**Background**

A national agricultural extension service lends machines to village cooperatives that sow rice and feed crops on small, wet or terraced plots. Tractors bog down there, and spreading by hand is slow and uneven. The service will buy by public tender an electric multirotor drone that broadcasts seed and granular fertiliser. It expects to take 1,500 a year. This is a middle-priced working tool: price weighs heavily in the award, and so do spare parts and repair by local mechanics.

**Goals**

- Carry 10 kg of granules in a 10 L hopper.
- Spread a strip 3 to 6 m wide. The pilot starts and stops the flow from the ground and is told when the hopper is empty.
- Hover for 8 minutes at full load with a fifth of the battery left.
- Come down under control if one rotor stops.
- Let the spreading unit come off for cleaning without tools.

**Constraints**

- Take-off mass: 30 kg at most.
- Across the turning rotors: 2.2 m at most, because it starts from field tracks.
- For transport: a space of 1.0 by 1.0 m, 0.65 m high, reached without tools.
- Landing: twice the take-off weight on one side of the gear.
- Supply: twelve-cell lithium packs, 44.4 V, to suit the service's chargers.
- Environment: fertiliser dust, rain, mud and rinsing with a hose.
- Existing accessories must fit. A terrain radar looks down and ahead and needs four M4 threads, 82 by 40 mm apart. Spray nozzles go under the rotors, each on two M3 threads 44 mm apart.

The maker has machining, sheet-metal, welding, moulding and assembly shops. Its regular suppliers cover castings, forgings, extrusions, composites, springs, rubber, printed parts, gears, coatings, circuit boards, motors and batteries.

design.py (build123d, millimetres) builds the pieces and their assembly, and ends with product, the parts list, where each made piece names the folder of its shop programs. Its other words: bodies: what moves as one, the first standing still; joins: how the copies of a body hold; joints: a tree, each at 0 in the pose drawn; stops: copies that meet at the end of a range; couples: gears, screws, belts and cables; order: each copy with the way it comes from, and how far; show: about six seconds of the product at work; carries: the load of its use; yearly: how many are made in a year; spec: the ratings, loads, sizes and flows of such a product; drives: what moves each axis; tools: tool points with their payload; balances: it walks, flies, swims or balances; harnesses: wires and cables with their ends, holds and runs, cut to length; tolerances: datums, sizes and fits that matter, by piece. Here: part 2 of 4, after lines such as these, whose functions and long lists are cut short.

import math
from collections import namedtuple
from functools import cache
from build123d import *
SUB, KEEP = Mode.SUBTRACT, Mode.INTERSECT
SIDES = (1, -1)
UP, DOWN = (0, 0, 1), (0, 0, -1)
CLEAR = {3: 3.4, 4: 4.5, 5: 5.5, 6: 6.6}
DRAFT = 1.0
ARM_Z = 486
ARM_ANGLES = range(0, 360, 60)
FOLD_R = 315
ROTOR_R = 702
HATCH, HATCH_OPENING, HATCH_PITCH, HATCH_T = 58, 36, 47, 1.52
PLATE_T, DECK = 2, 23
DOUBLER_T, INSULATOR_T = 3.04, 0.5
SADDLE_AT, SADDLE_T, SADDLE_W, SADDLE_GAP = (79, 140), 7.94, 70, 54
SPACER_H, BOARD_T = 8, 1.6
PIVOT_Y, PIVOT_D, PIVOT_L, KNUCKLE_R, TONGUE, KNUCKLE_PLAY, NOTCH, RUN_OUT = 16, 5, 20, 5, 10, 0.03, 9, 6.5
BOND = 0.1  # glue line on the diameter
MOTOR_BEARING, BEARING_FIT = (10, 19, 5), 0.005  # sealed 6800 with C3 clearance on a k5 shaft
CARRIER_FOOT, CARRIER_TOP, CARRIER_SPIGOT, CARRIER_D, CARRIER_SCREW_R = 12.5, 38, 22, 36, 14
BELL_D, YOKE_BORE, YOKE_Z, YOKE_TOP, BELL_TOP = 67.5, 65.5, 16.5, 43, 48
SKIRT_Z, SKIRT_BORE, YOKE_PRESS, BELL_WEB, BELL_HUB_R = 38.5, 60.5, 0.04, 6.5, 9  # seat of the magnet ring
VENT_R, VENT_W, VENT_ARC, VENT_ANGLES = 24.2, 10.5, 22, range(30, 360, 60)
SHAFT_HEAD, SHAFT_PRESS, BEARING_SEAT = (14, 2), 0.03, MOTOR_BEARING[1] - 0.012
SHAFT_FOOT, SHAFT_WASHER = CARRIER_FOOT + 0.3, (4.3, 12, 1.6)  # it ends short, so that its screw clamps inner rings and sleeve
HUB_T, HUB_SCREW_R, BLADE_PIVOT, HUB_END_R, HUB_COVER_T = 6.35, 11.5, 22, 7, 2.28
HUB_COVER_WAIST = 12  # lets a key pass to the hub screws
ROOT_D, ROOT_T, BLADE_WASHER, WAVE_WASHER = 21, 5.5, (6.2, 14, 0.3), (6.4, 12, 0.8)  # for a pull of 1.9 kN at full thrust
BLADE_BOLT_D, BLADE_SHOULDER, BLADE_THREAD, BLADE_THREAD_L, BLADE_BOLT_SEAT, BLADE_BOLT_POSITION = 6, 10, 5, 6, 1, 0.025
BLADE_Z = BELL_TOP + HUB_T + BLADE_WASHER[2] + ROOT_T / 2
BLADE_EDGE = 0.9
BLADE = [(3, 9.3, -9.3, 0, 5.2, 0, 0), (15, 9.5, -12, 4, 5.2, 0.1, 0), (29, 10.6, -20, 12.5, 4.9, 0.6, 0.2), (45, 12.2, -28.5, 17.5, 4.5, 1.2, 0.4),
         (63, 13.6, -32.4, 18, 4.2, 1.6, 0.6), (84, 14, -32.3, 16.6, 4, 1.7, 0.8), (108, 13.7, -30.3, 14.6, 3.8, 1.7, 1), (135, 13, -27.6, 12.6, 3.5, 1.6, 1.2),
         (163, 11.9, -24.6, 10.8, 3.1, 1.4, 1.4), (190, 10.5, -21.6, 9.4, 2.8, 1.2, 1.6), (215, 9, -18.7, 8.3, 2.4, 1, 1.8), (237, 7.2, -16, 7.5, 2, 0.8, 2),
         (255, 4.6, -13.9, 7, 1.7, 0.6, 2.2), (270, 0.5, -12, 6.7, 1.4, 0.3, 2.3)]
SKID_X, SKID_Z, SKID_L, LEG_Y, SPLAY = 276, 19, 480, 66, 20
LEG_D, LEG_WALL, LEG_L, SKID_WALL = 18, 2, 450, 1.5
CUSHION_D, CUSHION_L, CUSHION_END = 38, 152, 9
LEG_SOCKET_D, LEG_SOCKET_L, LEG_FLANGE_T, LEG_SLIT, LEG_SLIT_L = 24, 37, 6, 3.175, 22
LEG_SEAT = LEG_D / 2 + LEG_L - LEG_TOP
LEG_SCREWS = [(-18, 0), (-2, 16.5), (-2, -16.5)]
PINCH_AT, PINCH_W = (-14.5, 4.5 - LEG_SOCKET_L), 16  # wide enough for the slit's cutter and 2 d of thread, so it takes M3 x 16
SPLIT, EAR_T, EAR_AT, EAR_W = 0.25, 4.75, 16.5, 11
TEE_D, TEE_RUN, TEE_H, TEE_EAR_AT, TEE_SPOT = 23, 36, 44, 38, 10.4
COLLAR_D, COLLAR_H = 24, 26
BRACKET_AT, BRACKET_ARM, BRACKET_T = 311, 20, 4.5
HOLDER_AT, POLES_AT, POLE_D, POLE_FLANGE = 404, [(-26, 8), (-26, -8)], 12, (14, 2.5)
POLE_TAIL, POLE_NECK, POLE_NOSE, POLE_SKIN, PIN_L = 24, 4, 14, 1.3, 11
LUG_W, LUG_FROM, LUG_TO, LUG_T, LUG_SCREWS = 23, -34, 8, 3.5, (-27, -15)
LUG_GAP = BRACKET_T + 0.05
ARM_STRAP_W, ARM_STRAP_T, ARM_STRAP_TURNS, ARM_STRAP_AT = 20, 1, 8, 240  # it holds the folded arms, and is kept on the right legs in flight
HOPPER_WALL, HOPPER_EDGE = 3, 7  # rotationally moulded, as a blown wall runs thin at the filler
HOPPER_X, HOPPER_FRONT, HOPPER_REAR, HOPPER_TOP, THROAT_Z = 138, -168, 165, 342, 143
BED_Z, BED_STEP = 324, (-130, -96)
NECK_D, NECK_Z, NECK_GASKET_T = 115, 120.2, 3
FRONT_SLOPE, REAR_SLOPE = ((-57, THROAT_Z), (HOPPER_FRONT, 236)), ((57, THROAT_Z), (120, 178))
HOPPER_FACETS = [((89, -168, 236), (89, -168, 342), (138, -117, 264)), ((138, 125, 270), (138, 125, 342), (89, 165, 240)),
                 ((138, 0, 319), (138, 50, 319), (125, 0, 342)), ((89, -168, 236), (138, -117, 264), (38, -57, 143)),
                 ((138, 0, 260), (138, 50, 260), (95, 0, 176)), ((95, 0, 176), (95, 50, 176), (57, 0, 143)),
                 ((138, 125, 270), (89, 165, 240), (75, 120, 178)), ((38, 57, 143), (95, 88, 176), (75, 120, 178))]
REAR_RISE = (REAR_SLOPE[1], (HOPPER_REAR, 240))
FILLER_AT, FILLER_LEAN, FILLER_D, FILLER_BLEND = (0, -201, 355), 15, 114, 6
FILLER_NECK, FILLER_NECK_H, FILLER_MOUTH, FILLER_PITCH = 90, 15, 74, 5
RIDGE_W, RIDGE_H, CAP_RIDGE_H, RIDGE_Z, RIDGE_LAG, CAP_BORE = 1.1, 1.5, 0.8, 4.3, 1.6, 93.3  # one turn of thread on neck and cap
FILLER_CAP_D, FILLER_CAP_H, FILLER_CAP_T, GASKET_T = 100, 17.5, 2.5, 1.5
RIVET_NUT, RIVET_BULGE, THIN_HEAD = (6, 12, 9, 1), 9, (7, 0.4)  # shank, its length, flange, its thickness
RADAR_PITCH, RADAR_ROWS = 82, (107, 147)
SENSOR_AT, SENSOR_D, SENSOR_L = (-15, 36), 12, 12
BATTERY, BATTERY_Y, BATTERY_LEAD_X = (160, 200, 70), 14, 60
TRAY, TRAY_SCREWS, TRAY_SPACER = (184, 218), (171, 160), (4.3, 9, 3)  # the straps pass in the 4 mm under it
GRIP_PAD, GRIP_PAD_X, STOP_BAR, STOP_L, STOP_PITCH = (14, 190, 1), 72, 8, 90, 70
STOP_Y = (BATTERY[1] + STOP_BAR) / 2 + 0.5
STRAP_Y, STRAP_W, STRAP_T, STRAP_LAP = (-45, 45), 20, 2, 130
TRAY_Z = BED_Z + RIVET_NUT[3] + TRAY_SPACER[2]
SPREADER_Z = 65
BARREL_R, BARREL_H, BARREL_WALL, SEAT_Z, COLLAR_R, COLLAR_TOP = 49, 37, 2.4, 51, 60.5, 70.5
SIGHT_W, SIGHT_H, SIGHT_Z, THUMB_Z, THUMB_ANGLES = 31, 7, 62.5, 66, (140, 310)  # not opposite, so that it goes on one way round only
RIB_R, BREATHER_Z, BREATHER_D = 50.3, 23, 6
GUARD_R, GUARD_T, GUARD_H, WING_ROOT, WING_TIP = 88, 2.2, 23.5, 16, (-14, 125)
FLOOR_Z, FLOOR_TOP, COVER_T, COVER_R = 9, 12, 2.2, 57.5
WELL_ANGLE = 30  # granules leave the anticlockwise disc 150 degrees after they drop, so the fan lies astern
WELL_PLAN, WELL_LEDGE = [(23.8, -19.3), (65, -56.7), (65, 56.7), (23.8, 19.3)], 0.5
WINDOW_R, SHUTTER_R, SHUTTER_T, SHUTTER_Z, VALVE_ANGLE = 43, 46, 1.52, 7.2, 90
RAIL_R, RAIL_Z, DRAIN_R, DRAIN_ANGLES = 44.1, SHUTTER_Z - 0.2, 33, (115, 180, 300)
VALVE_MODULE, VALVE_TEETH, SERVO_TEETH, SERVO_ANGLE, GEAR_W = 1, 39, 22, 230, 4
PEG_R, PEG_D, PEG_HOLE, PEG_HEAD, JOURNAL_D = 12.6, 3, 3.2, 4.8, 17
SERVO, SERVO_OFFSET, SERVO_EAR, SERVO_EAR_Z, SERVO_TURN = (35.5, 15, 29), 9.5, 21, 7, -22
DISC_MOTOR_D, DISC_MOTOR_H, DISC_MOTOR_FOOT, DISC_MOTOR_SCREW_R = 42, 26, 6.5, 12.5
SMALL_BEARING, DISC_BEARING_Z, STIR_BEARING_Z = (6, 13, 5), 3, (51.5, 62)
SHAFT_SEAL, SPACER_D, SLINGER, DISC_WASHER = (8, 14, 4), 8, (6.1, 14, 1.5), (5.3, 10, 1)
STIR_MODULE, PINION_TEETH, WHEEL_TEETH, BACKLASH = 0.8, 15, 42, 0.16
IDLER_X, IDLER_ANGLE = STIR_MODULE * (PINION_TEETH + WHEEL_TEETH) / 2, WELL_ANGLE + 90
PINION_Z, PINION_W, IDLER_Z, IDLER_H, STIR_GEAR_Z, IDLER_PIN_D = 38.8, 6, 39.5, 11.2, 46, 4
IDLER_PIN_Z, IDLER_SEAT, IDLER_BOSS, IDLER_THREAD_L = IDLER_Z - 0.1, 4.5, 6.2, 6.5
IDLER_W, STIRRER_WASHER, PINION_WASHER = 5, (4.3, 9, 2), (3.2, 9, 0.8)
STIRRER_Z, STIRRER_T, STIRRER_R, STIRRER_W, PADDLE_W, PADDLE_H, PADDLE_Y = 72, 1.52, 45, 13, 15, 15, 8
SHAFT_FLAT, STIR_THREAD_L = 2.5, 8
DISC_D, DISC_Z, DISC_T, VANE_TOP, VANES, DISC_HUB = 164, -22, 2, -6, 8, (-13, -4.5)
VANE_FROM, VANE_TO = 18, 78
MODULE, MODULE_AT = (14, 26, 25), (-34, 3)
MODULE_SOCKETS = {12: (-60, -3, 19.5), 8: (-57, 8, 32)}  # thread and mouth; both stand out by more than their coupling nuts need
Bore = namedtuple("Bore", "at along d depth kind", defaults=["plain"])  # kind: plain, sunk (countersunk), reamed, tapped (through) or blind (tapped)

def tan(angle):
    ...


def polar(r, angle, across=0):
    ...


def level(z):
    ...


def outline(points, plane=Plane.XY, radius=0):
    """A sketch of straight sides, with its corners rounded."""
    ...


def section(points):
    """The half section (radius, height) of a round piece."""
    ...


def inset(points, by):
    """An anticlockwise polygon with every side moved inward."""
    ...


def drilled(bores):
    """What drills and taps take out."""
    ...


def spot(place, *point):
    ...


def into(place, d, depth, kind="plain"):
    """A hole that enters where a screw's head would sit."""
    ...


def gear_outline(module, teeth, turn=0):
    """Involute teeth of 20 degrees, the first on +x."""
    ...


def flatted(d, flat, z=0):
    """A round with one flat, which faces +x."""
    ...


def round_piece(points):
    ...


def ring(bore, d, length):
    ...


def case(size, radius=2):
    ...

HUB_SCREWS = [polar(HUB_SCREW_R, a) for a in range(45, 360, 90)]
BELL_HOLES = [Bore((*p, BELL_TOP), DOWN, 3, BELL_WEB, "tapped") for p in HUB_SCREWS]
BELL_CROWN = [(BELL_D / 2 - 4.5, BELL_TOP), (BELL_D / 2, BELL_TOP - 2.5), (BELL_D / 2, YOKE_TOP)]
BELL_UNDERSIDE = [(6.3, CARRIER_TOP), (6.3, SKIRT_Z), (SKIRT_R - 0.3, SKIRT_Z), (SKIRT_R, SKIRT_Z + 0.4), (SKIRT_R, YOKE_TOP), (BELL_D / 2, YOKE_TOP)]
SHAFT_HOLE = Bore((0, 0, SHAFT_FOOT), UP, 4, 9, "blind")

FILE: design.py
def make_bell():
    r = MOTOR_BEARING[0] / 2
    with BuildPart() as bell:
        revolve(section([(r, CARRIER_TOP), (r, BELL_TOP - 0.5), (r + 0.5, BELL_TOP), *BELL_CROWN, *BELL_UNDERSIDE[-2::-1]]), Axis.Z)
        with BuildSketch(level(SKIRT_Z)):
            Circle(SKIRT_BORE / 2)
            Circle(BELL_HUB_R, mode=SUB)
        extrude(amount=BELL_TOP - BELL_WEB - SKIRT_Z, mode=SUB)
        with BuildSketch(level(BELL_TOP)):
            for a in VENT_ANGLES:
                SlotArc(Edge.make_three_point_arc(*(polar(VENT_R, a + f * VENT_ARC) for f in (-0.5, 0, 0.5))), VENT_W)
        extrude(amount=-10, mode=SUB)
        add(drilled(BELL_HOLES), mode=SUB)
    return bell.part


def make_motor_shaft():
    r, seat, (head_d, head_h) = (MOTOR_BEARING[0] + BEARING_FIT) / 2, (MOTOR_BEARING[0] + SHAFT_PRESS) / 2, SHAFT_HEAD
    with BuildPart() as shaft:
        revolve(section([(0, SHAFT_FOOT), (r - 0.4, SHAFT_FOOT), (r, SHAFT_FOOT + 0.4), (r, CARRIER_TOP + 0.5), (seat, CARRIER_TOP + 0.5),
                         (seat, BELL_TOP),
                         (head_d / 2, BELL_TOP), (head_d / 2, BELL_TOP + head_h), (0, BELL_TOP + head_h)]), Axis.Z)
        add(drilled([SHAFT_HOLE]), mode=SUB)
    return shaft.part


BLADE_PIVOTS = [(0, y * BLADE_PIVOT) for y in SIDES]
HUB_HOLES = [*[Bore((*p, HUB_T), DOWN, CLEAR[3], HUB_T + 1) for p in HUB_SCREWS], *[Bore((*p, HUB_T), DOWN, BLADE_BOLT_D, BLADE_BOLT_SEAT) for p in BLADE_PIVOTS],
             *[Bore((*p, HUB_T - BLADE_BOLT_SEAT), DOWN, BLADE_THREAD, HUB_T - BLADE_BOLT_SEAT, "tapped") for p in BLADE_PIVOTS]]
HUB_COVER_HOLES = [Bore((*p, HUB_COVER_T), DOWN, BLADE_BOLT_D, HUB_COVER_T + 1, "reamed") for p in BLADE_PIVOTS]


def hub_blank():
    with BuildPart() as hub:
        with BuildSketch() as shape:
            SlotCenterToCenter(2 * BLADE_PIVOT, 2 * HUB_END_R, rotation=90)
            Circle(HUB_SCREW_R + 5)
            fillet([v for v in shape.vertices() if 1 < abs(v.Y) < BLADE_PIVOT - 1], 6)
            Circle(SHAFT_HEAD[0] / 2 + 0.1, mode=SUB)
        extrude(amount=HUB_T)
    return hub.part


def make_hub():
    with BuildPart() as hub:
        add(hub_blank())
        add(drilled(HUB_HOLES), mode=SUB)
    return hub.part


def hub_cover_blank():
    with BuildPart() as cover:
        with BuildSketch() as shape:
            Rectangle(HUB_COVER_WAIST, 2 * BLADE_PIVOT)
            with Locations(*BLADE_PIVOTS):
                Circle(HUB_END_R + 0.5)
            fillet([v for v in shape.vertices() if abs(v.Y) < BLADE_PIVOT - 1], 6)
        extrude(amount=HUB_COVER_T)
    return cover.part


def make_hub_cover():
    """It ties the heads of the blade bolts together, so that they work in double shear."""
    with BuildPart() as cover:
        add(hub_cover_blank())
        add(drilled(HUB_COVER_HOLES), mode=SUB)
    return cover.part


def aerofoil(station, side):
    """Points from the leading to the trailing edge: side 1 on the back, -1 on the face, 0 on the camber line."""
    span, lead, trail, angle, thick, camber, rise = station
    points = []
    for u in (0, 0.05, 0.15, 0.3, 0.5, 0.75, 1):
        y = lead + (trail - lead) * u
        half = BLADE_EDGE / 2 + (thick - BLADE_EDGE) * 1.3 * math.sqrt(u) * (1 - u)
        points.append(Vector(span, y, rise + y * tan(angle) + camber * 4 * u * (1 - u) + side * half))
    return points


def chordwise(points):
    return Edge.make_spline(points, parameters=[0, 0.09, 0.2, 0.35, 0.54, 0.77, 1])


def make_blade_ccw():
    sections = []
    for station in BLADE:
        back, face = aerofoil(station, 1), aerofoil(station, -1)
        sections.append(Face(Wire([chordwise(back), Edge.make_line(back[-1], face[-1]), chordwise(face), Edge.make_line(face[0], back[0])])))
    with BuildPart() as blade:
        loft(sections)
        Cylinder(ROOT_D / 2, ROOT_T, rotation=(0, 0, 180))
        Cylinder(BLADE_BOLT_D / 2 + 0.1, 2 * ROOT_T, mode=SUB)
    return blade.part


def make_blade_cw():
    with BuildPart() as blade:
        add(make_blade_ccw())
        mirror(about=Plane.XZ, mode=Mode.REPLACE)
    return blade.part


BLADE_STACK = BLADE_SHOULDER - BLADE_BOLT_SEAT


def make_blade_bolt():
    r, core, seat, tip = BLADE_BOLT_D / 2 - 0.01, BLADE_THREAD / 2, -BLADE_SHOULDER, -BLADE_SHOULDER - BLADE_THREAD_L
    with BuildPart() as bolt:
        revolve(section([(0, 2), (4.5, 2), (5, 1.5), (5, 0), (r, 0), (r, seat), (core, seat), (core, tip), (0, tip)]), Axis.Z)
        with BuildSketch(level(2)):
            RegularPolygon(1.5, 6, major_radius=False)
        extrude(amount=-2, mode=SUB)
    return bolt.part


# ---------------------------------------------------------------- landing gear

LEG_FLANGE = Rot(0, SPLAY, 0)  # the bottom plate's underside, as a leg socket sees it
PINCH_SCREW = Pos(PINCH_AT[0], PINCH_W / 2, PINCH_AT[1]) * Rot(-90, 0, 0)
PINCH_EAR = (PINCH_W - LEG_SLIT) / 2
LEG_SOCKET_HOLES = [*[into(LEG_FLANGE * Pos(*p), 3, LEG_FLANGE_T + 1, "tapped") for p in LEG_SCREWS], into(PINCH_SCREW, CLEAR[3], PINCH_EAR + 0.5),
                    into(PINCH_SCREW * Pos(0, 0, -PINCH_W) * Rot(180, 0, 0), 3, PINCH_EAR, "tapped")]


def leg_socket_casting():
    """z runs up the leg."""
    with BuildPart() as socket:
        with BuildSketch(Plane(LEG_FLANGE)):
            add(outline([(-23, -3.5), (-3, -23), (3, -21), (5, 0), (3, 21), (-3, 23), (-23, 3.5), (-23.3, 0)], radius=3))
        extrude(amount=-LEG_FLANGE_T - 1)
        keel = [(-25, 1), (-25, 0.3 - LEG_FLANGE_T), (0, -LEG_FLANGE_T - 0.5), (25, 0.3 - LEG_FLANGE_T), (25, 1)]
        extrude(outline(keel, Plane(LEG_FLANGE * Plane.YZ.location)), 30, both=True, mode=KEEP)
        with BuildSketch(level(-LEG_SOCKET_L)):
            Circle(LEG_SOCKET_D / 2)
        extrude(amount=LEG_SOCKET_L + 10)
        split(bisect_by=Plane(LEG_FLANGE), keep=Keep.BOTTOM)
        with BuildSketch(Plane.XZ):
            SlotCenterPoint((PINCH_AT[0] + 3, PINCH_AT[1]), PINCH_AT, 7.2)
        extrude(amount=PINCH_W / 2, both=True, taper=2)
        core = [(0, -LEG_SOCKET_L), (LEG_D / 2 - 0.3, -LEG_SOCKET_L), (LEG_D / 2 - 1.8, 6), (0, 6)]
        revolve(section(core), Axis.Z, mode=SUB)
    return socket.part


def make_leg_socket():
    with BuildPart() as socket:
        add(leg_socket_casting())
        add(drilled([Bore((0, 0, LEG_SEAT), DOWN, LEG_D, LEG_SOCKET_L), *LEG_SOCKET_HOLES]), mode=SUB)
        with BuildSketch(Plane.YZ):
            with Locations((0, -LEG_SOCKET_L)):
                SlotOverall(2 * LEG_SLIT_L, LEG_SLIT, rotation=90)
        extrude(amount=-LEG_SOCKET_D, mode=SUB)
    return socket.part


def make_leg():
    return ring(LEG_D - 2 * LEG_WALL, LEG_D, LEG_L)


def make_arm_strap():
    """As kept in flight: wound round two legs, which run along z, with its buckle outside."""
    wound = LEG_D / 2 + ARM_STRAP_TURNS * ARM_STRAP_T
    with BuildPart() as strap:
        with BuildSketch():
            SlotCenterToCenter(2 * LEG_Y, 2 * wound, rotation=90)
            SlotCenterToCenter(2 * LEG_Y, LEG_D, rotation=90, mode=SUB)
        extrude(amount=ARM_STRAP_W / 2, both=True)
        with Locations((wound + 2, 0)):
            Box(6, 30, ARM_STRAP_W + 4)
    return strap.part


SKID_HOLES = [Bore((LEG_D / 2, 0, SKID_L / 2 + y * LEG_Y), (-1, 0, 0), CLEAR[3], LEG_D + 1) for y in SIDES]


def make_skid():
    with BuildPart() as skid:
        add(ring(LEG_D - 2 * SKID_WALL, LEG_D, SKID_L))
        add(drilled(SKID_HOLES), mode=SUB)
    return skid.part


def make_cushion():
    with BuildPart() as cushion:
        with BuildSketch():
            Circle(CUSHION_D / 2)
        extrude(amount=CUSHION_L)
        fillet(cushion.edges().filter_by(GeomType.CIRCLE), 3)
        with BuildSketch():
            Circle(LEG_D / 2 - 0.3)
        extrude(amount=CUSHION_L - CUSHION_END, mode=SUB)
    return cushion.part


def make_tee_half():
    """x runs along the skid, y up the leg."""
    with BuildPart() as tee:
        with BuildSketch(Plane.YZ):
            Circle(TEE_D / 2)
        extrude(amount=TEE_RUN, both=True)
        with BuildSketch():
            Rectangle(TEE_RUN, 2 * TEE_D)
        extrude(amount=TEE_D, taper=DRAFT, mode=KEEP)
        with BuildSketch(Plane.XZ):
            Circle(TEE_D / 2 - 0.2)
        extrude(amount=-TEE_H - 1)
        with BuildSketch():
            with Locations((0, TEE_EAR_AT)):
                SlotCenterToCenter(2 * EAR_AT, EAR_W)
        extrude(amount=EAR_T, taper=DRAFT)
        with BuildSketch(level(SPLIT)):
            Rectangle(2 * TEE_H, 2 * TEE_H)
        extrude(amount=TEE_D, taper=DRAFT, mode=KEEP)
        with BuildSketch(level(TEE_SPOT)):
            Circle(4.6)
        extrude(amount=2, mode=SUB)
        with Locations((0, 0), *[(x * EAR_AT, TEE_EAR_AT) for x in SIDES]):
            Hole(CLEAR[3] / 2)
        add(drilled([Bore((-TEE_RUN, 0, 0), (1, 0, 0), LEG_D, 2 * TEE_RUN)]), mode=SUB)
        add(drilled([Bore((0, 0.5, 0), (0, 1, 0), LEG_D, 2 * TEE_H)]), mode=SUB)
    return tee.part


def collar_half(arm, thick):
    """Half a collar for a leg along y, with an ear toward +x and the given arm toward -x."""
    with BuildPart() as collar:
        with BuildSketch(Plane.XZ):
            Circle(COLLAR_D / 2)
        extrude(amount=COLLAR_H, both=True)
        with BuildSketch(level(SPLIT)):
            Rectangle(2 * COLLAR_D, COLLAR_H)
        extrude(amount=COLLAR_D, taper=DRAFT, mode=KEEP)
        with BuildSketch(level(SPLIT)):
            SlotCenterPoint((EAR_AT - 5, 0), (EAR_AT, 0), EAR_W)
        extrude(amount=EAR_T - SPLIT, taper=DRAFT)
        loft([outline(arm, level(SPLIT), 5), outline(inset(arm, thick * tan(DRAFT)), level(thick), 5)], ruled=True)
        with Locations((EAR_AT, 0)):
            Hole(CLEAR[3] / 2)
        add(drilled([Bore((0, -COLLAR_H, 0), (0, 1, 0), LEG_D, 2 * COLLAR_H)]), mode=SUB)
    return collar.part


def make_bracket_half():
    tip = -BRACKET_ARM - 7
    with BuildPart() as bracket:
        add(collar_half([(0, -12), (0, 12), (tip, 6), (tip, -6)], BRACKET_T))
        with Locations((-BRACKET_ARM, 0)):
            Hole(3.1)
    return bracket.part


def make_plug_holder_half():
    tip = POLES_AT[0][0] - 9.5
    with BuildPart() as holder:
        add(collar_half([(0, -11), (0, 11), (-13, 11), (-20, 17.5), (tip, 17.5), (tip, -17.5), (-20, -17.5), (-13, -11)], EAR_T))
        with Locations((-EAR_AT, 0)):
            Hole(CLEAR[3] / 2)
        with Locations(*POLES_AT):
            Hole(POLE_D / 2 + 0.1)
            Cylinder(POLE_FLANGE[0] / 2 + 0.1, POLE_FLANGE[1] + 0.1, mode=SUB)
    return holder.part


def pole(front):
    """One half of a main pole: a grip with a flange, and the given front."""
    r, (flange, t) = POLE_D / 2, POLE_FLANGE
    return round_piece([(0, -POLE_TAIL), (r - 1.5, -POLE_TAIL), (r, 6 - POLE_TAIL), (r, -t / 2), (flange / 2, -t / 2), (flange / 2, t / 2), (r, t / 2), *front])


def make_pole_socket(pin):
    """Its contact lies 3 mm back in an insulating nose."""
    nose, tip = pin / 2 + POLE_SKIN, POLE_NECK + POLE_NOSE
    return pole([(POLE_D / 2, POLE_NECK), (nose, POLE_NECK), (nose, tip - 0.5), (nose - 0.5, tip), (pin / 2, tip), (pin / 2, tip - PIN_L - 1), (0, tip - PIN_L - 1)])


def make_pole_plug(pin):
    """Its pin ends 3 mm inside an insulating shroud."""
    bore, mouth, tip = pin / 2 + POLE_SKIN + 0.05, POLE_NECK + POLE_NOSE, POLE_NECK + PIN_L
    return pole([(POLE_D / 2, mouth), (bore, mouth), (bore, POLE_NECK), (pin / 2, POLE_NECK), (pin / 2, tip - 0.8), (pin / 2 - 0.8, tip), (0, tip)])


LEGS = [Rot(0, 0, turn) * Pos(SKID_X, y * LEG_Y, SKID_Z) * Rot(0, -SPLAY, 0) for turn in (0, 180) for y in (-1, 1)]
LUG_PIN_X, _, LUG_PIN_Z = spot(LEGS[0], -BRACKET_ARM, 0, BRACKET_AT)
LUG_REACH = LUG_PIN_X - HOPPER_X - RIVET_NUT[3]
LUG_HOLES = [Bore((LUG_GAP + LUG_T, 0, LUG_REACH), (-1, 0, 0), 6.2, 2 * (LUG_GAP + LUG_T))]


def hopper_lug_moulding():
    """A foot with two cheeks; y is up, z leaves the hopper."""
    with BuildPart() as lug:
        with BuildSketch():
            with Locations(*[(x * (LUG_GAP + LUG_T / 2), -5) for x in SIDES]):
                Rectangle(LUG_T, 40)
        extrude(amount=LUG_REACH + 8, taper=0.6)
        top = LUG_REACH + 7
        extrude(outline([(LUG_TO - 0.3, -8), (LUG_TO - 1, top), (-5, top), (-20, 2), (-20, -8)], Plane.YZ, 6), LUG_W, both=True, mode=KEEP)
        with BuildSketch():
            with Locations((0, (LUG_FROM + LUG_TO) / 2)):
                RectangleRounded(LUG_W, LUG_TO - LUG_FROM, 3)
        extrude(amount=LUG_T, taper=DRAFT)
        with Locations(*[(0, y) for y in LUG_SCREWS]):
            Hole(CLEAR[4] / 2)
    return lug.part


def make_hopper_lug():
    with BuildPart() as lug:
        add(hopper_lug_moulding())
        add(drilled(LUG_HOLES), mode=SUB)
    return lug.part


# ---------------------------------------------------------------- hopper and battery

def on_slope(slope, x, up):
    """A place on one of the hopper's lower faces, with its z outward."""
    foot, head = (Vector(x, *p) for p in slope)
    rise = (head - foot).normalized()
    return Plane(foot + rise * up, (1, 0, 0), Vector(0, rise.Z, -rise.Y) * math.copysign(1, rise.Y)).location


def radial(angle, r, z):
    """A place on a round wall, with its z outward."""
    return Rot(0, 0, angle) * Pos(r, 0, z) * Plane.YZ.location


SPREADER = Pos(0, 0, SPREADER_Z) * Rot(0, 0, -90)
FILLER = Pos(*FILLER_AT) * Rot(FILLER_LEAN, 0, 0)
LUGS = [Rot(0, 0, turn) * Pos(HOPPER_X + RIVET_NUT[3], y * LEG_Y, LUG_PIN_Z) * Plane.YZ.location for turn in (0, 180) for y in (-1, 1)]
LUG_NUTS = [lug * Pos(0, y, -RIVET_NUT[3]) for lug in LUGS for y in LUG_SCREWS]
TRAY_NUTS = [Pos(x * TRAY_SCREWS[0] / 2, BATTERY_Y + y * TRAY_SCREWS[1] / 2, BED_Z) for x in SIDES for y in SIDES]
NECK_NUTS = [SPREADER * radial(a, NECK_D / 2 - HOPPER_WALL - 0.2, THUMB_Z) * Rot(180, 0, 0) for a in THUMB_ANGLES]
RADAR_INSERTS = [on_slope(FRONT_SLOPE, x * RADAR_PITCH / 2, up) for x in SIDES for up in RADAR_ROWS]
SENSOR = on_slope(REAR_SLOPE, *SENSOR_AT)
HOPPER_HOLES = [into(place * Pos(0, 0, 1), d, 6) for d, places in (
    (RIVET_NUT[0], LUG_NUTS + TRAY_NUTS + RADAR_INSERTS + [SPREADER * radial(a, NECK_D / 2, THUMB_Z) for a in THUMB_ANGLES]), (SENSOR_D + 0.3, [SENSOR]))
                for place in places]


def facet(corners, by):
    """The plane of one of the hopper's facets, moved inward, with its z outward."""
    a, b, c = map(Vector, corners)
    normal = (b - a).cross(c - a).normalized()
    return Plane(a, z_dir=normal * math.copysign(1, normal.dot(a - Vector(0, 0, 270)))).offset(-by)


def across(slope):
    return (0, *slope[0]), (50, *slope[0]), (0, *slope[1])


def thread_ridge(r, height, z, stock=0.0):
    """One turn of the filler's thread, with flanks of 35 degrees; a negative height stands inward."""
    sunk = r - math.copysign(0.4, height)
    foot, crest, tip = RIDGE_W / 2 + (abs(height) + 0.4) * tan(35), RIDGE_W / 2 - stock * tan(35), r + height + stock
    with BuildPart() as ridge:
        with BuildLine():
            Helix(FILLER_PITCH, FILLER_PITCH, r, (0, 0, z))
        sweep(section([(sunk, z - foot), (tip + 0.05, z - crest), (tip - 0.05, z + crest), (sunk, z + foot)]), is_frenet=True)
    return ridge.part


def filler_boss(wall):
    """The leaning barrel under the cap, with its neck, blended into a slab of the hopper's front."""
    r, neck, top = FILLER_D / 2 - wall, FILLER_NECK / 2 - wall, FILLER_NECK_H - wall
    with BuildSketch(Plane.XZ) as half:
        add(outline([(0, -450), (r, -450), (r, -wall), (neck, -wall), (neck, top), (0, top)]))
        for corner, radius in (((r, -wall), 4.5 - wall), ((neck, -wall), 1 + wall), ((neck, top), 4.5 - wall)):
            fillet(half.vertices().sort_by_distance(corner)[0], radius)
    barrel = FILLER * Rot(0, 0, 90) * Solid.revolve(half.sketch.face(), 360, Axis.Z)
    slope = facet(across(FRONT_SLOPE), wall)
    with BuildPart() as boss:
        with Locations((0, HOPPER_FRONT + wall, HOPPER_TOP - wall)):
            Box(FILLER_D + 26, 200, 500, align=(Align.CENTER, Align.MIN, Align.MAX))
        fillet(boss.edges().filter_by(Axis.X).group_by(Axis.Z)[-1].sort_by(Axis.Y)[0], HOPPER_EDGE - wall)
        add(barrel)
        fillet(boss.edges(Select.NEW), FILLER_BLEND + wall)
        split(bisect_by=slope, keep=Keep.BOTTOM)
        split(bisect_by=Plane.XZ.offset(-BED_STEP[0] + 4))
        fillet([e for e in boss.faces().filter_by(slope).edges() if e.center().Y < HOPPER_FRONT + 3], 5 - wall)
    return boss.part


@cache
def hopper_form(wall=0.0, neck_z=NECK_Z, crest_stock=0.0):
    """The hopper as a solid: a faceted funnel that steps down to a bed for the battery, the filler boss, and the outlet."""
    facets = [across(s) for s in (FRONT_SLOPE, REAR_SLOPE, REAR_RISE)] + [[(side * x, y, z) for x, y, z in f] for f in HOPPER_FACETS for side in SIDES]
    corners = [(-HOPPER_X, HOPPER_FRONT), (HOPPER_X, HOPPER_FRONT), (HOPPER_X, HOPPER_REAR), (-HOPPER_X, HOPPER_REAR)]
    step = across(((BED_STEP[0], HOPPER_TOP), (BED_STEP[1], BED_Z)))
    parts = [*([] if wall else [FILLER * thread_ridge(FILLER_NECK / 2, RIDGE_H, RIDGE_Z, crest_stock)]), filler_boss(wall)]
    for top, foot, cuts in ((BED_Z, THROAT_Z - 20.5, facets), (HOPPER_TOP, BED_Z - 20, [*facets, step])):
        with BuildPart() as funnel:
            extrude(outline(inset(corners, HOPPER_EDGE), level(top - HOPPER_EDGE)), foot + 2 * HOPPER_EDGE - top)
            for cut in cuts:
                split(bisect_by=facet(cut, HOPPER_EDGE), keep=Keep.BOTTOM)
            offset(amount=HOPPER_EDGE - wall, kind=Kind.ARC)
        parts.append(funnel.part)
    with BuildPart() as form:
        for part in parts[::-1]:
            add(part)
        with BuildSketch(level(neck_z)):
            Circle(NECK_D / 2 - wall)
        extrude(amount=THROAT_Z + 20 - neck_z)
    return form.part


def make_hopper():
    with BuildPart() as hopper:
        add(hopper_form())
        add(hopper_form(HOPPER_WALL), mode=SUB)
        add(drilled([into(FILLER * Pos(0, 0, FILLER_NECK_H + 1), FILLER_MOUTH, 6), *HOPPER_HOLES]), mode=SUB)
    return hopper.part


FILLER_CAP_Z = FILLER_NECK_H + GASKET_T - 0.25 + FILLER_CAP_T - FILLER_CAP_H


def make_filler_cap():
    r = FILLER_CAP_D / 2
    with BuildPart() as cap:
        with BuildSketch():
            Circle(r)
        extrude(amount=FILLER_CAP_H, taper=DRAFT)
        fillet(cap.edges().sort_by(Axis.Z)[-1], 2.5)
        with PolarLocations(r + 13, 12, 15):
            add(round_piece([(0, 4), (13.6, 4), (14.6, FILLER_CAP_H), (0, FILLER_CAP_H)]), mode=SUB)
        with BuildSketch(level(FILLER_CAP_H)):
            Circle(11)
            with PolarLocations(26, 6):
                Rectangle(34, 2.5)
        extrude(amount=0.8)
        with BuildSketch():
            Circle(CAP_BORE / 2 + 0.15)
        extrude(amount=FILLER_CAP_H - FILLER_CAP_T, taper=0.8, mode=SUB)
        with Locations(Rot(0, 0, 30)):
            add(thread_ridge(CAP_BORE / 2, -CAP_RIDGE_H, RIDGE_Z - RIDGE_LAG - FILLER_CAP_Z + FILLER_PITCH / 12))
        Hole(0.75)  # breather
    return cap.part


def make_cap_gasket():
    return ring(FILLER_MOUTH, CAP_BORE, GASKET_T)


def make_neck_gasket():
    return ring(NECK_D - 2 * HOPPER_WALL - 1, NECK_D, NECK_GASKET_T)


def make_rivet_nut(head=RIVET_NUT[2:]):
    """As set, with its bulge behind the wall; the closed end keeps the granules in."""
    r, length, (flange, t), wall = RIVET_NUT[0] / 2, RIVET_NUT[1], head, HOPPER_WALL
    return round_piece([(2, t), (flange / 2, t), (flange / 2, 0), (r, 0), (r, -wall), (RIVET_BULGE / 2, -wall - 0.1), (RIVET_BULGE / 2, -wall - 1),
                        (r, -wall - 1.4), (r, -length), (0, -length), (0, 1.5 - length), (2, 1.5 - length)])


def make_press_nut():
    d, _, body, _ = RIVET_NUT
    return round_piece([(2, 3), (body / 2, 3), (body / 2, 0), (d / 2, 0), (d / 2, -HOPPER_WALL), (2, -HOPPER_WALL)])


def make_empty_sensor():
    r = SENSOR_D / 2
    return round_piece([(0, -8), (r, -8), (r, 0), (r + 3, 0), (r + 3, 3), (r, 3), (r - 1, SENSOR_L), (0, SENSOR_L)])


def make_sensor_nut():
    with BuildPart() as nut:
        with BuildSketch():
            RegularPolygon(8.5, 6, major_radius=False)
            Circle(SENSOR_D / 2, mode=SUB)
        extrude(amount=4)
    return nut.part


STOP_SCREWS = [(x * STOP_PITCH / 2, y * STOP_Y) for x in SIDES for y in SIDES]
STOP_HOLES = [Bore((0, -STOP_BAR / 2, (STOP_L + x * STOP_PITCH) / 2), (0, 1, 0), 3, STOP_BAR, "tapped") for x in SIDES]


def make_battery_stop():
    with BuildPart() as stop:
        with BuildSketch():
            RectangleRounded(STOP_BAR, STOP_BAR, 1)
        extrude(amount=STOP_L)
        add(drilled(STOP_HOLES), mode=SUB)
    return stop.part


def make_battery_pad():
    with BuildPart() as pad:
        with BuildSketch():
            RectangleRounded(*GRIP_PAD[:2], 3)
        extrude(amount=GRIP_PAD[2])
    return pad.part


def make_battery_plate():
    with BuildPart() as plate:
        with BuildSketch():
            RectangleRounded(*TRAY, 12)
            with GridLocations(*TRAY_SCREWS, 2, 2):
                Circle(CLEAR[4] / 2, mode=SUB)
            with Locations(*STOP_SCREWS):
                Circle(CLEAR[3] / 2, mode=SUB)
            with Locations(*[(x * (BATTERY[0] / 2 + 2), y) for x in SIDES for y in STRAP_Y]):
                SlotOverall(STRAP_W + 6, 4, rotation=90, mode=SUB)
            for x in SIDES:
                with Locations((x * 38, 0)), GridLocations(1, 19, 1, 9):
                    SlotOverall(56, 7, rotation=x * 25, mode=SUB)
        extrude(amount=PLATE_T)
    return plate.part


def make_battery():
    w, length, h = BATTERY
    with BuildPart() as battery:
        with BuildSketch():
            RectangleRounded(w, length, 5)
        extrude(amount=h + 2)
        with Locations((0, 0, h + 2)):
            Box(w - 44, 2 * length, 4, mode=SUB)
            Box(2 * w, length - 36, 4, mode=SUB)
        with Locations(*[(0, y * length / 2, h / 2) for y in SIDES]):
            Box(w - 44, 1.6, 1.2, mode=SUB)
    return battery.part


def make_battery_strap():
    """Pulled tight: its tail turns through the buckle and lies back on itself."""
    w, h = BATTERY[0], BATTERY[2] + GRIP_PAD[2] + PLATE_T
    with BuildPart() as strap:
        with BuildSketch(Plane.XZ):
            with Locations((0, h / 2)):
                RectangleRounded(w + 2 * STRAP_T, h + 2 * STRAP_T, STRAP_T)
                Rectangle(w, h, mode=SUB)
            with Locations((0, h + 1.5 * STRAP_T)):
                Rectangle(STRAP_LAP, STRAP_T)
        extrude(amount=STRAP_W / 2, both=True)
        with BuildSketch(level(h + 0.5)):
            with Locations((STRAP_LAP / 2 + 3, 0)):
                RectangleRounded(12, STRAP_W + 7, 3)
                Rectangle(6, STRAP_W + 1, mode=SUB)
        extrude(amount=3)
    return strap.part


# ---------------------------------------------------------------- spreader

RIBS = [polar(RIB_R, a) for a in range(45, 360, 90)]
WELL = [polar(r, WELL_ANGLE, y) for r, y in WELL_PLAN]
IDLER_AT = polar(IDLER_X, IDLER_ANGLE)
SERVO_AT = polar(VALVE_MODULE * (VALVE_TEETH + SERVO_TEETH) / 2, SERVO_ANGLE)
SERVO_SEAT = Pos(*SERVO_AT, FLOOR_TOP) * Rot(0, 0, SERVO_TURN)
SERVO_SCREWS = [spot(SERVO_SEAT, SERVO_OFFSET + x * SERVO_EAR, 0, 0)[:2] for x in SIDES]
DISC_MOTOR_SCREWS = [polar(DISC_MOTOR_SCREW_R, a) for a in range(45, 360, 90)]
THUMB_SCREWS = [radial(a, COLLAR_R + 0.3, THUMB_Z) for a in THUMB_ANGLES]
BREATHER = radial(0, BARREL_R + 0.3, BREATHER_Z)  # it lets air into the well as the granules run out

HOUSING_HOLES = [*[into(screw, CLEAR[4], 5) for screw in THUMB_SCREWS], into(BREATHER, BREATHER_D, 4),
                 *[Bore((-BARREL_R - 0.4, y, z), (1, 0, 0), d + 0.5, 6) for d, (_, y, z) in MODULE_SOCKETS.items()]]
BARREL_BORE = BARREL_R - BARREL_WALL
HOUSING_ROOM = [(0, FLOOR_TOP), (BARREL_BORE, FLOOR_TOP), (BARREL_BORE + 0.4, BARREL_H + 0.8), (COVER_R + 0.2, SEAT_Z), (COVER_R + 0.55, COLLAR_TOP),
                (0, COLLAR_TOP)]


def window(z, grow=0.0, r=WINDOW_R):
    """The opening through which the granules fall."""
    with BuildSketch(level(z)) as sketch:
        add(outline(inset(WELL, WELL_LEDGE - grow)))
        Circle(r + grow, mode=KEEP)
        fillet(sketch.vertices(), 2 + grow)
    return sketch.sketch


def sight_window(outside=1):
    """One of four openings in the collar, in which the hopper's neck shows when it is home."""
    flare = 2 * outside * tan(2)
    with BuildPart() as opening:
        with BuildSketch(Plane(radial(0, COLLAR_R + outside, SIGHT_Z))):
            Rectangle(SIGHT_W + flare, SIGHT_H + flare)
        extrude(amount=-outside - 6, taper=2)
    return opening.part


def housing_moulding():
    with BuildPart() as works:
        loft([outline(inset(WELL, -2.4), level(FLOOR_TOP - 1), 4), outline(inset(WELL, -2), level(SEAT_Z), 4)], ruled=True)
        loft([outline(WELL, level(FLOOR_TOP - 1), 2), outline(inset(WELL, -0.4), level(SEAT_Z), 2)], ruled=True, mode=SUB)
        with BuildSketch(level(BARREL_H)):
            with PolarLocations(RIB_R + 5, len(RIBS), 45):
                SlotCenterToCenter(10, 6.4)
        extrude(amount=SEAT_Z - BARREL_H, taper=DRAFT)
        revolve(section([(r and r + 1, z) for r, z in HOUSING_ROOM]), Axis.Z, mode=KEEP)
    with BuildPart() as housing:
        revolve(section([(0, 0), (BARREL_R, 0), (BARREL_R + 0.4, BARREL_H), (COLLAR_R, SEAT_Z - 0.5), (COLLAR_R + 0.35, COLLAR_TOP), (0, COLLAR_TOP)]), Axis.Z)
        with Locations(*RIBS):
            add(round_piece([(0, 0), (2.9, 0), (3.35, SEAT_Z - 5), (0, SEAT_Z - 5)]))
        revolve(section(HOUSING_ROOM), Axis.Z, mode=SUB)
        revolve(section([(0, 0), (BARREL_BORE + 0.1, 0), (BARREL_BORE - 0.1, FLOOR_Z), (0, FLOOR_Z)]), Axis.Z, mode=SUB)
        add(works.part)
        with PolarLocations(0, 4):
            add(sight_window(), mode=SUB)
        with BuildSketch(level(FLOOR_TOP)):
            with Locations(*SERVO_SCREWS):
                Circle(2.7)
        extrude(amount=SERVO_EAR_Z, taper=DRAFT)
        extrude(window(FLOOR_Z), FLOOR_TOP - FLOOR_Z, mode=SUB)
        with Locations(Plane(origin=(0, 0, FLOOR_Z), z_dir=DOWN)), Locations(*DISC_MOTOR_SCREWS):
            CounterSinkHole(CLEAR[3] / 2, 3.4, 4, 90)
        pins = [Bore((0, 0, FLOOR_Z), UP, 10.2, 4), Bore((*SERVO_AT, FLOOR_Z), UP, 10.4, 4),
                *[Bore((*p, FLOOR_TOP), UP, 1.7, SERVO_EAR_Z) for p in SERVO_SCREWS],
                *[Bore((*p, z), along, 2.3, 9) for p in RIBS for z, along in ((0, UP), (SEAT_Z, DOWN))]]
        add(drilled(pins), mode=SUB)
    return housing.part


def make_spreader_housing():
    with BuildPart() as housing:
        add(housing_moulding())
        add(drilled(HOUSING_HOLES), mode=SUB)
    return housing.part


def make_gear_cover():
    (_, d, w), (lower, upper), top = SMALL_BEARING, STIR_BEARING_Z, SEAT_Z + COVER_T
    seat, seal_seat, rim = d / 2 - 0.02, SHAFT_SEAL[1] / 2 - 0.05, upper + w + SHAFT_SEAL[2]
    with BuildPart() as cover:
        revolve(section([(seat, SEAT_Z), (COVER_R, SEAT_Z), (COVER_R, top), (10.3, top), (9.3, top + 1), (9, rim), (seal_seat + 0.4, rim),
                         (seal_seat, rim - 0.6), (seal_seat, upper + w), (seat, upper + w),
                         (seat, upper - 0.2), (5.6, upper - 0.2), (5.7, lower + w), (seat, lower + w)]), Axis.Z)
        with BuildSketch(level(top)):
            with Locations(IDLER_AT):
                Circle(4.3)
        extrude(amount=IDLER_BOSS - COVER_T, taper=DRAFT)
        add(drilled([Bore((*IDLER_AT, SEAT_Z), UP, d, depth) for d, depth in ((IDLER_PIN_D + 0.05, IDLER_SEAT), (3.1, IDLER_BOSS))]), mode=SUB)
        extrude(window(SEAT_Z, WELL_LEDGE, WINDOW_R + 2.5), COVER_T, mode=SUB)
        with Locations(*RIBS):
            Hole(1.6)
    return cover.part


def make_stirrer_seal():
    bore, d, w = SHAFT_SEAL
    lip, r = bore / 2 - 0.1, d / 2
    return round_piece([(r - 1.2, 0), (r, 0), (r, w), (lip + 0.4, w), (lip, w - 0.4), (lip + 0.4, w - 1.2), (lip, 1.2), (lip + 0.9, 0.8), (lip + 1.1, w - 1), (r - 1.2, w - 1)])


def guard_plan(z, by=0.0):
    """Round toward the nose, with a wing on each side."""
    with BuildSketch(level(z)) as sketch:
        r, (tip_x, tip_y) = GUARD_R - by, WING_TIP
        root = (WING_ROOT - by, math.sqrt(r ** 2 - (WING_ROOT - by) ** 2))
        tip = (tip_x - by, tip_y - 0.85 * by)
        with BuildLine():
            ThreePointArc((root[0], -root[1]), (r, 0), root)
            Polyline(root, tip, (tip[0], -tip[1]), (root[0], -root[1]))
        make_face()
    return sketch.sketch


def make_disc_guard():
    _, d, w = SMALL_BEARING
    tip_x, tip_y = WING_TIP
    with BuildPart() as guard:
        loft([guard_plan(0), guard_plan(-GUARD_H, 0.3)], ruled=True)
        loft([guard_plan(-GUARD_T, 2.5), guard_plan(-GUARD_H, 2.2)], ruled=True, mode=SUB)
        with BuildSketch():
            with BuildLine():
                ThreePointArc((tip_x, tip_y), (-GUARD_R + 16, 0), (tip_x, -tip_y))
                Line((tip_x, -tip_y), (tip_x, tip_y))
            make_face()
        extrude(amount=GUARD_T, dir=DOWN)
        with BuildSketch():
            Rectangle(3 * GUARD_R, 2 * tip_y - 12)
        extrude(amount=-GUARD_H, taper=DRAFT, mode=KEEP)
        # A ring centres the guard in the barrel, and is the rail that the shutter's rim runs on
        revolve(section([(RAIL_R, 0), (BARREL_BORE - 0.1, 0), (BARREL_BORE - 0.25, RAIL_Z - 0.5), (BARREL_BORE - 0.6, RAIL_Z), (RAIL_R + 0.15, RAIL_Z)]), Axis.Z)
        loft([window(0, 2.2), window(RAIL_Z, 2.05)], ruled=True)
        loft([window(-GUARD_T, 0.7), window(RAIL_Z, 0.5)], ruled=True, mode=SUB)
        with BuildSketch():  # drains, through which dust and wash water fall on the disc
            with Locations(*[Rot(0, 0, a) * Pos(DRAIN_R, 0) for a in DRAIN_ANGLES]):
                SlotOverall(18, 7)
        extrude(amount=-GUARD_T, mode=SUB)
        shoulder, top = SHUTTER_Z - GEAR_W - 0.1, DISC_BEARING_Z + w
        revolve(section([(0, 0), (10, 0), (9.9, shoulder), (JOURNAL_D / 2, shoulder), (JOURNAL_D / 2 - 0.05, top), (0, top)]), Axis.Z)
        revolve(section([(0, -GUARD_T), (SPACER_D / 2 + 0.3, -GUARD_T), (SPACER_D / 2 + 0.3, 0), (5.6, 0), (5.7, DISC_BEARING_Z), (d / 2 - 0.02, DISC_BEARING_Z),
                         (d / 2 - 0.02, top), (0, top)]), Axis.Z, mode=SUB)
        with Locations(*RIBS):
            Hole(1.6)
    return guard.part


def make_disc():
    r, (seat, top), plate = DISC_D / 2, DISC_HUB, DISC_Z + DISC_T
    with BuildPart() as disc:
        with BuildSketch(level(plate - 0.5)):
            with PolarLocations(0, VANES), Locations(((VANE_FROM + VANE_TO) / 2, 0)):
                Rectangle(VANE_TO - VANE_FROM, 1.9)
        extrude(amount=VANE_TOP - plate + 0.5, taper=DRAFT)
        revolve(section([(0, DISC_Z), (r, DISC_Z), (r, VANE_TOP - 4), (r / 2, VANE_TOP), (0, VANE_TOP)]), Axis.Z, mode=KEEP)
        revolve(section([(0, top), (5.6, top), (5.9, seat + 2.2), (9.5, seat + 2.2), (14, plate), (r, plate), (r, DISC_Z), (12.6, DISC_Z), (8.2, seat),
                         (0, seat)]), Axis.Z)
        extrude(flatted(SMALL_BEARING[0] + 0.1, SHAFT_FLAT + 0.05), DISC_Z, mode=SUB)
    return disc.part


PEGS = [polar(PEG_R, a) for a in range(90, 360, 120)]


def shutter_blank():
    """A blank sector and one with a window: open or shut, it fills the gap between floor and chute."""
    opening = window(0, 0.25)
    with BuildPart() as shutter:
        with BuildSketch() as shape:
            Circle(SHUTTER_R)
            add(outline([(0, 0), *[polar(2 * SHUTTER_R, WELL_ANGLE + a) for a in (-45, 45, VALVE_ANGLE + 47)]]), mode=KEEP)
            Circle(PEG_R + 3.8)
            fillet([v for v in shape.vertices() if abs(v.Y) > 1], 2)
            Circle(JOURNAL_D / 2 + 0.4, mode=SUB)
            add(opening, rotation=VALVE_ANGLE, mode=SUB)
        extrude(amount=SHUTTER_T)
    return shutter.part


def staked_peg():
    r, head = PEG_HOLE / 2, PEG_HEAD / 2
    return round_piece([(0, 0), (r, 0), (r, SHUTTER_T + r - head), (head, SHUTTER_T), (0, SHUTTER_T)])


def make_shutter():
    with BuildPart() as shutter:
        add(shutter_blank())
        with Locations(*PEGS):
            add(staked_peg(), mode=SUB)
    return shutter.part


def pegged_gear(peg):
    with BuildPart() as gear:
        extrude(gear_outline(VALVE_MODULE, VALVE_TEETH, SERVO_ANGLE), GEAR_W, UP)
        with Locations(*[(*p, GEAR_W) for p in PEGS]):
            add(peg)
        Hole(JOURNAL_D / 2 + 0.12)
    return gear.part


def make_shutter_gear():
    """Its pegs are heat-staked flush into the shutter's countersinks."""
    return pegged_gear(staked_peg())


def flatted_gear(module, teeth, width, d, flat, play=0.04):
    """A gear for a shaft with a flat."""
    with BuildPart() as gear:
        extrude(gear_outline(module, teeth), width, UP)
        extrude(flatted(d + play, flat + max(play, 0) / 2), width, mode=SUB)
    return gear.part


def make_servo_pinion():
    return flatted_gear(VALVE_MODULE, SERVO_TEETH, GEAR_W, 6, SHAFT_FLAT, 0.1)


def make_motor_pinion():
    return flatted_gear(STIR_MODULE, PINION_TEETH, PINION_W, 4, 1.5)


def make_stirrer_gear():
    return flatted_gear(STIR_MODULE, WHEEL_TEETH, GEAR_W, SMALL_BEARING[0], SHAFT_FLAT, BEARING_FIT - SHAFT_PRESS)


def make_idler_gear():
    with BuildPart() as gear:
        extrude(gear_outline(STIR_MODULE, WHEEL_TEETH, 180 / WHEEL_TEETH), IDLER_W, UP)
        extrude(gear_outline(STIR_MODULE, PINION_TEETH), IDLER_W, UP, mode=SUB)  # moulded over the pinion's teeth
    return gear.part


def make_idler_pinion():
    with BuildPart() as pinion:
        extrude(gear_outline(STIR_MODULE, PINION_TEETH), IDLER_H, UP)
        Hole(IDLER_PIN_D / 2 + 0.05)
    return pinion.part


IDLER_SHOULDER = SEAT_Z + IDLER_SEAT - IDLER_PIN_Z
IDLER_PIN_L = IDLER_SHOULDER + IDLER_THREAD_L
IDLER_PIN = [(1.1, IDLER_PIN_L), (1.5, IDLER_PIN_L - 0.4), (1.5, IDLER_SHOULDER), (IDLER_PIN_D / 2, IDLER_SHOULDER), (IDLER_PIN_D / 2, 0), (3.5, 0), (3.5, -1.2)]


def make_idler_pin():
    return round_piece([(0, IDLER_PIN_L), *IDLER_PIN, (0, IDLER_PIN[-1][1])])


STIR_THREAD_Z = STIRRER_Z + STIRRER_T - 0.2
STIR_SHAFT_TOP = STIR_THREAD_Z + STIR_THREAD_L
STIR_COLLAR = (4, STIR_GEAR_Z + GEAR_W + 0.3, STIR_BEARING_Z[0])
STIR_FLATS = [(STIR_GEAR_Z - 1, STIR_GEAR_Z + GEAR_W), (STIRRER_Z, STIR_THREAD_Z)]


def make_stirrer_shaft():
    r, (collar_r, collar_from, collar_to) = (SMALL_BEARING[0] + BEARING_FIT) / 2, STIR_COLLAR
    with BuildPart() as shaft:
        revolve(section([(0, STIR_GEAR_Z), (r - 0.3, STIR_GEAR_Z), (r, STIR_GEAR_Z + 0.3), (r, collar_from), (collar_r, collar_from),
                         (collar_r, collar_to), (r, collar_to),
                         (r, STIR_THREAD_Z), (2, STIR_THREAD_Z), (2, STIR_SHAFT_TOP - 0.5), (1.5, STIR_SHAFT_TOP), (0, STIR_SHAFT_TOP)]), Axis.Z)
        for low, high in STIR_FLATS:
            with Locations((SHAFT_FLAT + 1, 0, (low + high) / 2)):
                Box(2, 2 * r, high - low, mode=SUB)
    return shaft.part


def make_stirrer():
    """A bar whose two paddles sweep the granules across the gear cover into the well."""
    t = STIRRER_T
    with BuildPart() as paddle:
        with BuildSketch(Plane.YZ.offset(STIRRER_R - PADDLE_W)):
            with Locations((PADDLE_Y, -t)):
                Circle(2 * t)
                Circle(t, mode=SUB)
                Rectangle(2 * t, 2 * t, align=Align.MIN, mode=KEEP)
            Rectangle(PADDLE_Y, t, align=Align.MIN)
            with Locations((PADDLE_Y + t, -PADDLE_H)):
                Rectangle(t, PADDLE_H - t, align=Align.MIN)
        extrude(amount=PADDLE_W)
    with BuildPart() as stirrer:
        with BuildSketch():
            Rectangle(2 * STIRRER_R, STIRRER_W)
            add(flatted(SMALL_BEARING[0] + 0.15, SHAFT_FLAT + 0.08), mode=SUB)
        extrude(amount=t)
        with PolarLocations(0, 2):
            add(paddle.part)
    return stirrer.part


DISC_MOTOR_HOLES = [Bore((*p, 0), UP, 3, DISC_MOTOR_FOOT, "tapped") for p in DISC_MOTOR_SCREWS]


def make_disc_motor():
    r, h, bore = DISC_MOTOR_D / 2, DISC_MOTOR_H, SPACER_D / 2 + 0.05
    with BuildPart() as motor:
        revolve(section([(bore, -2), (5, -2), (5, 0), (r, 0), (r, h - 0.5), (r - 0.5, h), (2.05, h), (2.05, h - 1.5), (r - 0.8, h - 1.5),
                         (r - 0.8, DISC_MOTOR_FOOT), (bore, DISC_MOTOR_FOOT)]), Axis.Z)
        add(drilled(DISC_MOTOR_HOLES), mode=SUB)
    return motor.part


DISC_THREAD = (DISC_HUB[0] + 0.8, DISC_HUB[0] - 8.5)
DISC_SPACER_L = DISC_BEARING_Z - DISC_HUB[1] - SLINGER[2]


def make_disc_motor_rotor():
    """The disc's nut draws hub, slinger, sleeve and the bearing's inner ring against the shaft's shoulder."""
    top, low, high, (neck, tip) = PINION_Z + PINION_W, FLOOR_TOP + DISC_MOTOR_FOOT + 0.05, FLOOR_TOP + DISC_MOTOR_H - 1.55, DISC_THREAD
    shoulder, r, bell = DISC_BEARING_Z + SMALL_BEARING[2], SPACER_D / 2, DISC_MOTOR_D / 2 - 1.1
    with BuildPart() as rotor:
        revolve(section([(0, tip), (2.5, tip), (2.5, neck), (3, neck), (3, shoulder), (r, shoulder), (r, low), (bell, low), (bell, high), (2, high), (2, top),
                         (0, top)]), Axis.Z)
        for flat, z0, z1 in ((SHAFT_FLAT + 0.02, neck, DISC_HUB[1] + 0.5), (1.5, PINION_Z, top)):
            with Locations((flat + 1, 0, (z0 + z1) / 2)):
                Box(2, 6, z1 - z0, mode=SUB)
    return rotor.part


def make_valve_servo():
    """It hangs head down; the output is on the z axis."""
    with BuildPart() as servo:
        with Locations((SERVO_OFFSET, 0)):
            add(case(SERVO, 1.5))
        with BuildSketch(level(SERVO_EAR_Z)):
            with Locations((SERVO_OFFSET, 0)):
                RectangleRounded(2 * SERVO_EAR + 6, SERVO[1] - 2, 1.5)
                with GridLocations(2 * SERVO_EAR, 1, 2, 1):
                    Circle(1.25, mode=SUB)
        extrude(amount=1.5)
        Cylinder(5, 6)
        Cylinder(3.05, 10.1, mode=SUB)
        with Locations((0, 0, 3)):
            Cylinder(5.05, 4.1, mode=SUB)
    return servo.part


SERVO_OUTPUT_HOLE = Bore((0, 0, SHUTTER_Z - GEAR_W + 0.3 - FLOOR_TOP), UP, 3, 6.5, "blind")


def make_servo_output():
    tip, step = SERVO_OUTPUT_HOLE.at[2], SHUTTER_Z - FLOOR_TOP
    with BuildPart() as output:
        revolve(section([(0, step), (3, step), (3, 1), (5, 1), (5, 5), (0, 5)]), Axis.Z)
        extrude(flatted(6, SHAFT_FLAT, tip), step - tip)
        add(drilled([SERVO_OUTPUT_HOLE]), mode=SUB)
    return output.part


def make_spreader_module():
    with BuildPart() as module:
        add(case(MODULE))
        for d, (x, y, z) in MODULE_SOCKETS.items():
            with BuildSketch(Plane.YZ):
                with Locations((y - MODULE_AT[1], z - FLOOR_TOP)):
                    Circle(d / 2)
            extrude(amount=x - MODULE_AT[0])
    return module.part


def make_breather():
    r = (BREATHER_D - BOND) / 2
    return round_piece([(0, -4), (r, -4), (r, 0), (r + 1, 0), (r + 0.6, 1.2), (0, 1.2)])


def make_thumb_screw():
    with BuildPart() as screw:
        revolve(section([(0, -10), (2, -10), (2, 0), (5, 0), (5.5, 0.5), (5.5, 6.5), (5, 7), (0, 7)]), Axis.Z)
        with PolarLocations(5.7, 14):
            Cylinder(0.6, 16, mode=SUB)
    return screw.part


# ---------------------------------------------------------------- standard parts

@cache
def standard(name):
    """A screw, nut, rivet or insert, by its designation."""
    kind, size = name.split()
    d, length = (*map(float, size.lstrip("M").split("x")), 0)[:2]
    r = d / 2
    if kind == "INSERT":
        return round_piece([(r, 0), (r + 0.5, 0), (r + 0.5, -length), (r, -length)])
    if kind == "RIVET":
        dome = [(0, 0.6 * d), (0.4 * d, 0.52 * d), (0.7 * d, 0.3 * d), (0.87 * d, 0), (r, 0)]
        return round_piece(dome + [(x, -length - z) for x, z in dome[::-1]])
    shank = [(r, 0), (r, 0.12 * d - length), (0.76 * r, -length), (0, -length)]
    with BuildPart() as part:
        if kind == "ISO10511":
            flats, h, overall = {3: (5.5, 2.4, 4), 4: (7, 3.2, 5), 5: (8, 4.7, 6.2), 6: (10, 5.2, 7)}[d]
            with BuildSketch():
                RegularPolygon(flats / 2, 6, major_radius=False)
            extrude(amount=h)
            revolve(section([(0, h), (0.47 * flats, h), (0.4 * flats, overall), (0, overall)]), Axis.Z)
            Hole(r)
        elif kind == "TAPPING":
            revolve(section([(0, 0.83 * d), (0.62 * d, 0.83 * d), (0.95 * d, 0.48 * d), (0.95 * d, 0), (r, 0), (r, 0.8 * d - length),
                             (0.1 * d, -length), (0, -length)]), Axis.Z)
            with Locations((0, 0, 0.83 * d)), PolarLocations(0, 2, angular_range=180):
                Box(d, 0.22 * d, 0.9 * d, mode=SUB)
        else:
            head, key = {"ISO4762": ([(0, d), (0.75 * d + 0.25, d), (0.75 * d + 0.5, 0.9 * d), (0.75 * d + 0.5, 0)], d / 1.2),
                         "ISO7380": ([(0, 0.55 * d), (0.42 * d, 0.55 * d), (0.72 * d, 0.37 * d), (0.95 * d, 0.08 * d), (0.95 * d, 0)], (d + 1) / 2),
                         "ISO10642": ([(0, 0), (1.12 * d, 0), (r, -0.62 * d)], (d + 1) / 2)}[kind]
            revolve(section(head + shank[kind == "ISO10642":]), Axis.Z)
            with BuildSketch(level(head[0][1])):
                RegularPolygon(key / 2, 6, major_radius=False)
            extrude(amount=-0.4 * d, mode=SUB)
    return part.part


def bearing_ring(size, outer):
    bore, d, w = size
    race = bore + 0.32 * (d - bore)
    with BuildPart() as part:
        add(ring(race + 0.1, d, w) if outer else ring(bore, race, w))
        chamfer(part.edges().filter_by(GeomType.CIRCLE).group_by(SortBy.RADIUS)[-1 if outer else 0], 0.3)
    return part.part


def make_pivot_pin():
    r = PIVOT_D / 2
    return round_piece([(0, 0), (r - 0.2, 0), (r, 0.6), (r, PIVOT_L - 0.6), (r - 0.2, PIVOT_L), (0, PIVOT_L)])


# ---------------------------------------------------------------- where the copies go

def each(frames, *places):
    return [frame * place for frame in frames for place in places]


def at(points, z, turn=Location()):
    return [Pos(*p, z) * turn for p in points]


FLIP, HERE = Rot(180, 0, 0), Location()
OUTWARD, ACROSS = Plane.YZ.location, Plane.XZ.location
BODY = Pos(0, 0, ARM_Z)
ARMS = [BODY * Rot(0, 0, a) for a in ARM_ANGLES]
SADDLES = each(ARMS, *[Pos(r - SADDLE_T / 2, 0, 0) * OUTWARD for r in SADDLE_AT])
FOLDS = each(ARMS, Pos(FOLD_R, 0, 0) * OUTWARD)
PODS = each(ARMS, Pos(ROTOR_R, 0, 0))
BLADE_ROOTS = [Rot(0, 0, a) * Pos(BLADE_PIVOT, 0, BLADE_Z) for a in (90, 270)]
HUB_TOP = BELL_TOP + HUB_T
UNDER_DECK = -DECK - PLATE_T
POWER_BOARD_Z = UNDER_DECK - SPACER_H - BOARD_T
SIGNAL_BOARD_Z = INSULATOR_T - DECK
SIGNAL_BOARD_TOP = SIGNAL_BOARD_Z + BOARD_T
TEES = each(LEGS, OUTWARD)
BRACKETS = each(LEGS, Pos(0, 0, BRACKET_AT) * ACROSS)
HOLDERS = [LEGS[1] * Pos(0, 0, HOLDER_AT) * ACROSS * FLIP, LEGS[2] * Pos(0, 0, HOLDER_AT) * ACROSS]  # on the rear legs, z to the rear
PLUS_POLES = [HOLDERS[0] * Pos(*POLES_AT[1]), HOLDERS[1] * Pos(*POLES_AT[0])]
MINUS_POLES = [HOLDERS[0] * Pos(*POLES_AT[0]), HOLDERS[1] * Pos(*POLES_AT[1])]
MATED = Pos(0, 0, 2 * POLE_NECK + POLE_NOSE) * FLIP
HELD_POLES, PACK_POLES = ("Plus plug", "Minus socket"), ("Plus socket", "Minus plug")
TRAIN = SPREADER * Rot(0, 0, IDLER_ANGLE)
BATTERY_BED = Pos(0, BATTERY_Y, TRAY_Z + PLATE_T)
EARS = [*each(TEES, *[Pos(x * EAR_AT, TEE_EAR_AT) for x in SIDES]), *each(BRACKETS, Pos(EAR_AT, 0)), *each(HOLDERS, *[Pos(x * EAR_AT, 0) for x in SIDES])]
SKIDS = [Rot(0, 0, turn) * Pos(SKID_X, 0, SKID_Z) * Rot(0, -SPLAY, 0) * ACROSS for turn in (0, 180)]
LUG_BOLTS = [bracket * Pos(-BRACKET_ARM, 0) * (FLIP if k % 2 else HERE) for k, bracket in enumerate(BRACKETS)]
SERVO_OUTPUT = Pos(*SERVO_AT, 0) * Rot(0, 0, SERVO_ANGLE - 180 + 180 / SERVO_TEETH)
BEARING_SPACER_L = STIR_BEARING_Z[1] - STIR_BEARING_Z[0] - SMALL_BEARING[2]
SEAL_SLEEVE_L = STIRRER_Z - STIR_BEARING_Z[1] - SMALL_BEARING[2]
ROTOR_SLEEVE_L = CARRIER_TOP - CARRIER_FOOT - 2 * MOTOR_BEARING[2]
HATCH_SCREWS = [(x * HATCH_PITCH / 2, y * HATCH_PITCH / 2) for x in SIDES for y in SIDES]

PLACES = {
    "Lower shell": [BODY],
    "Canopy": [BODY],
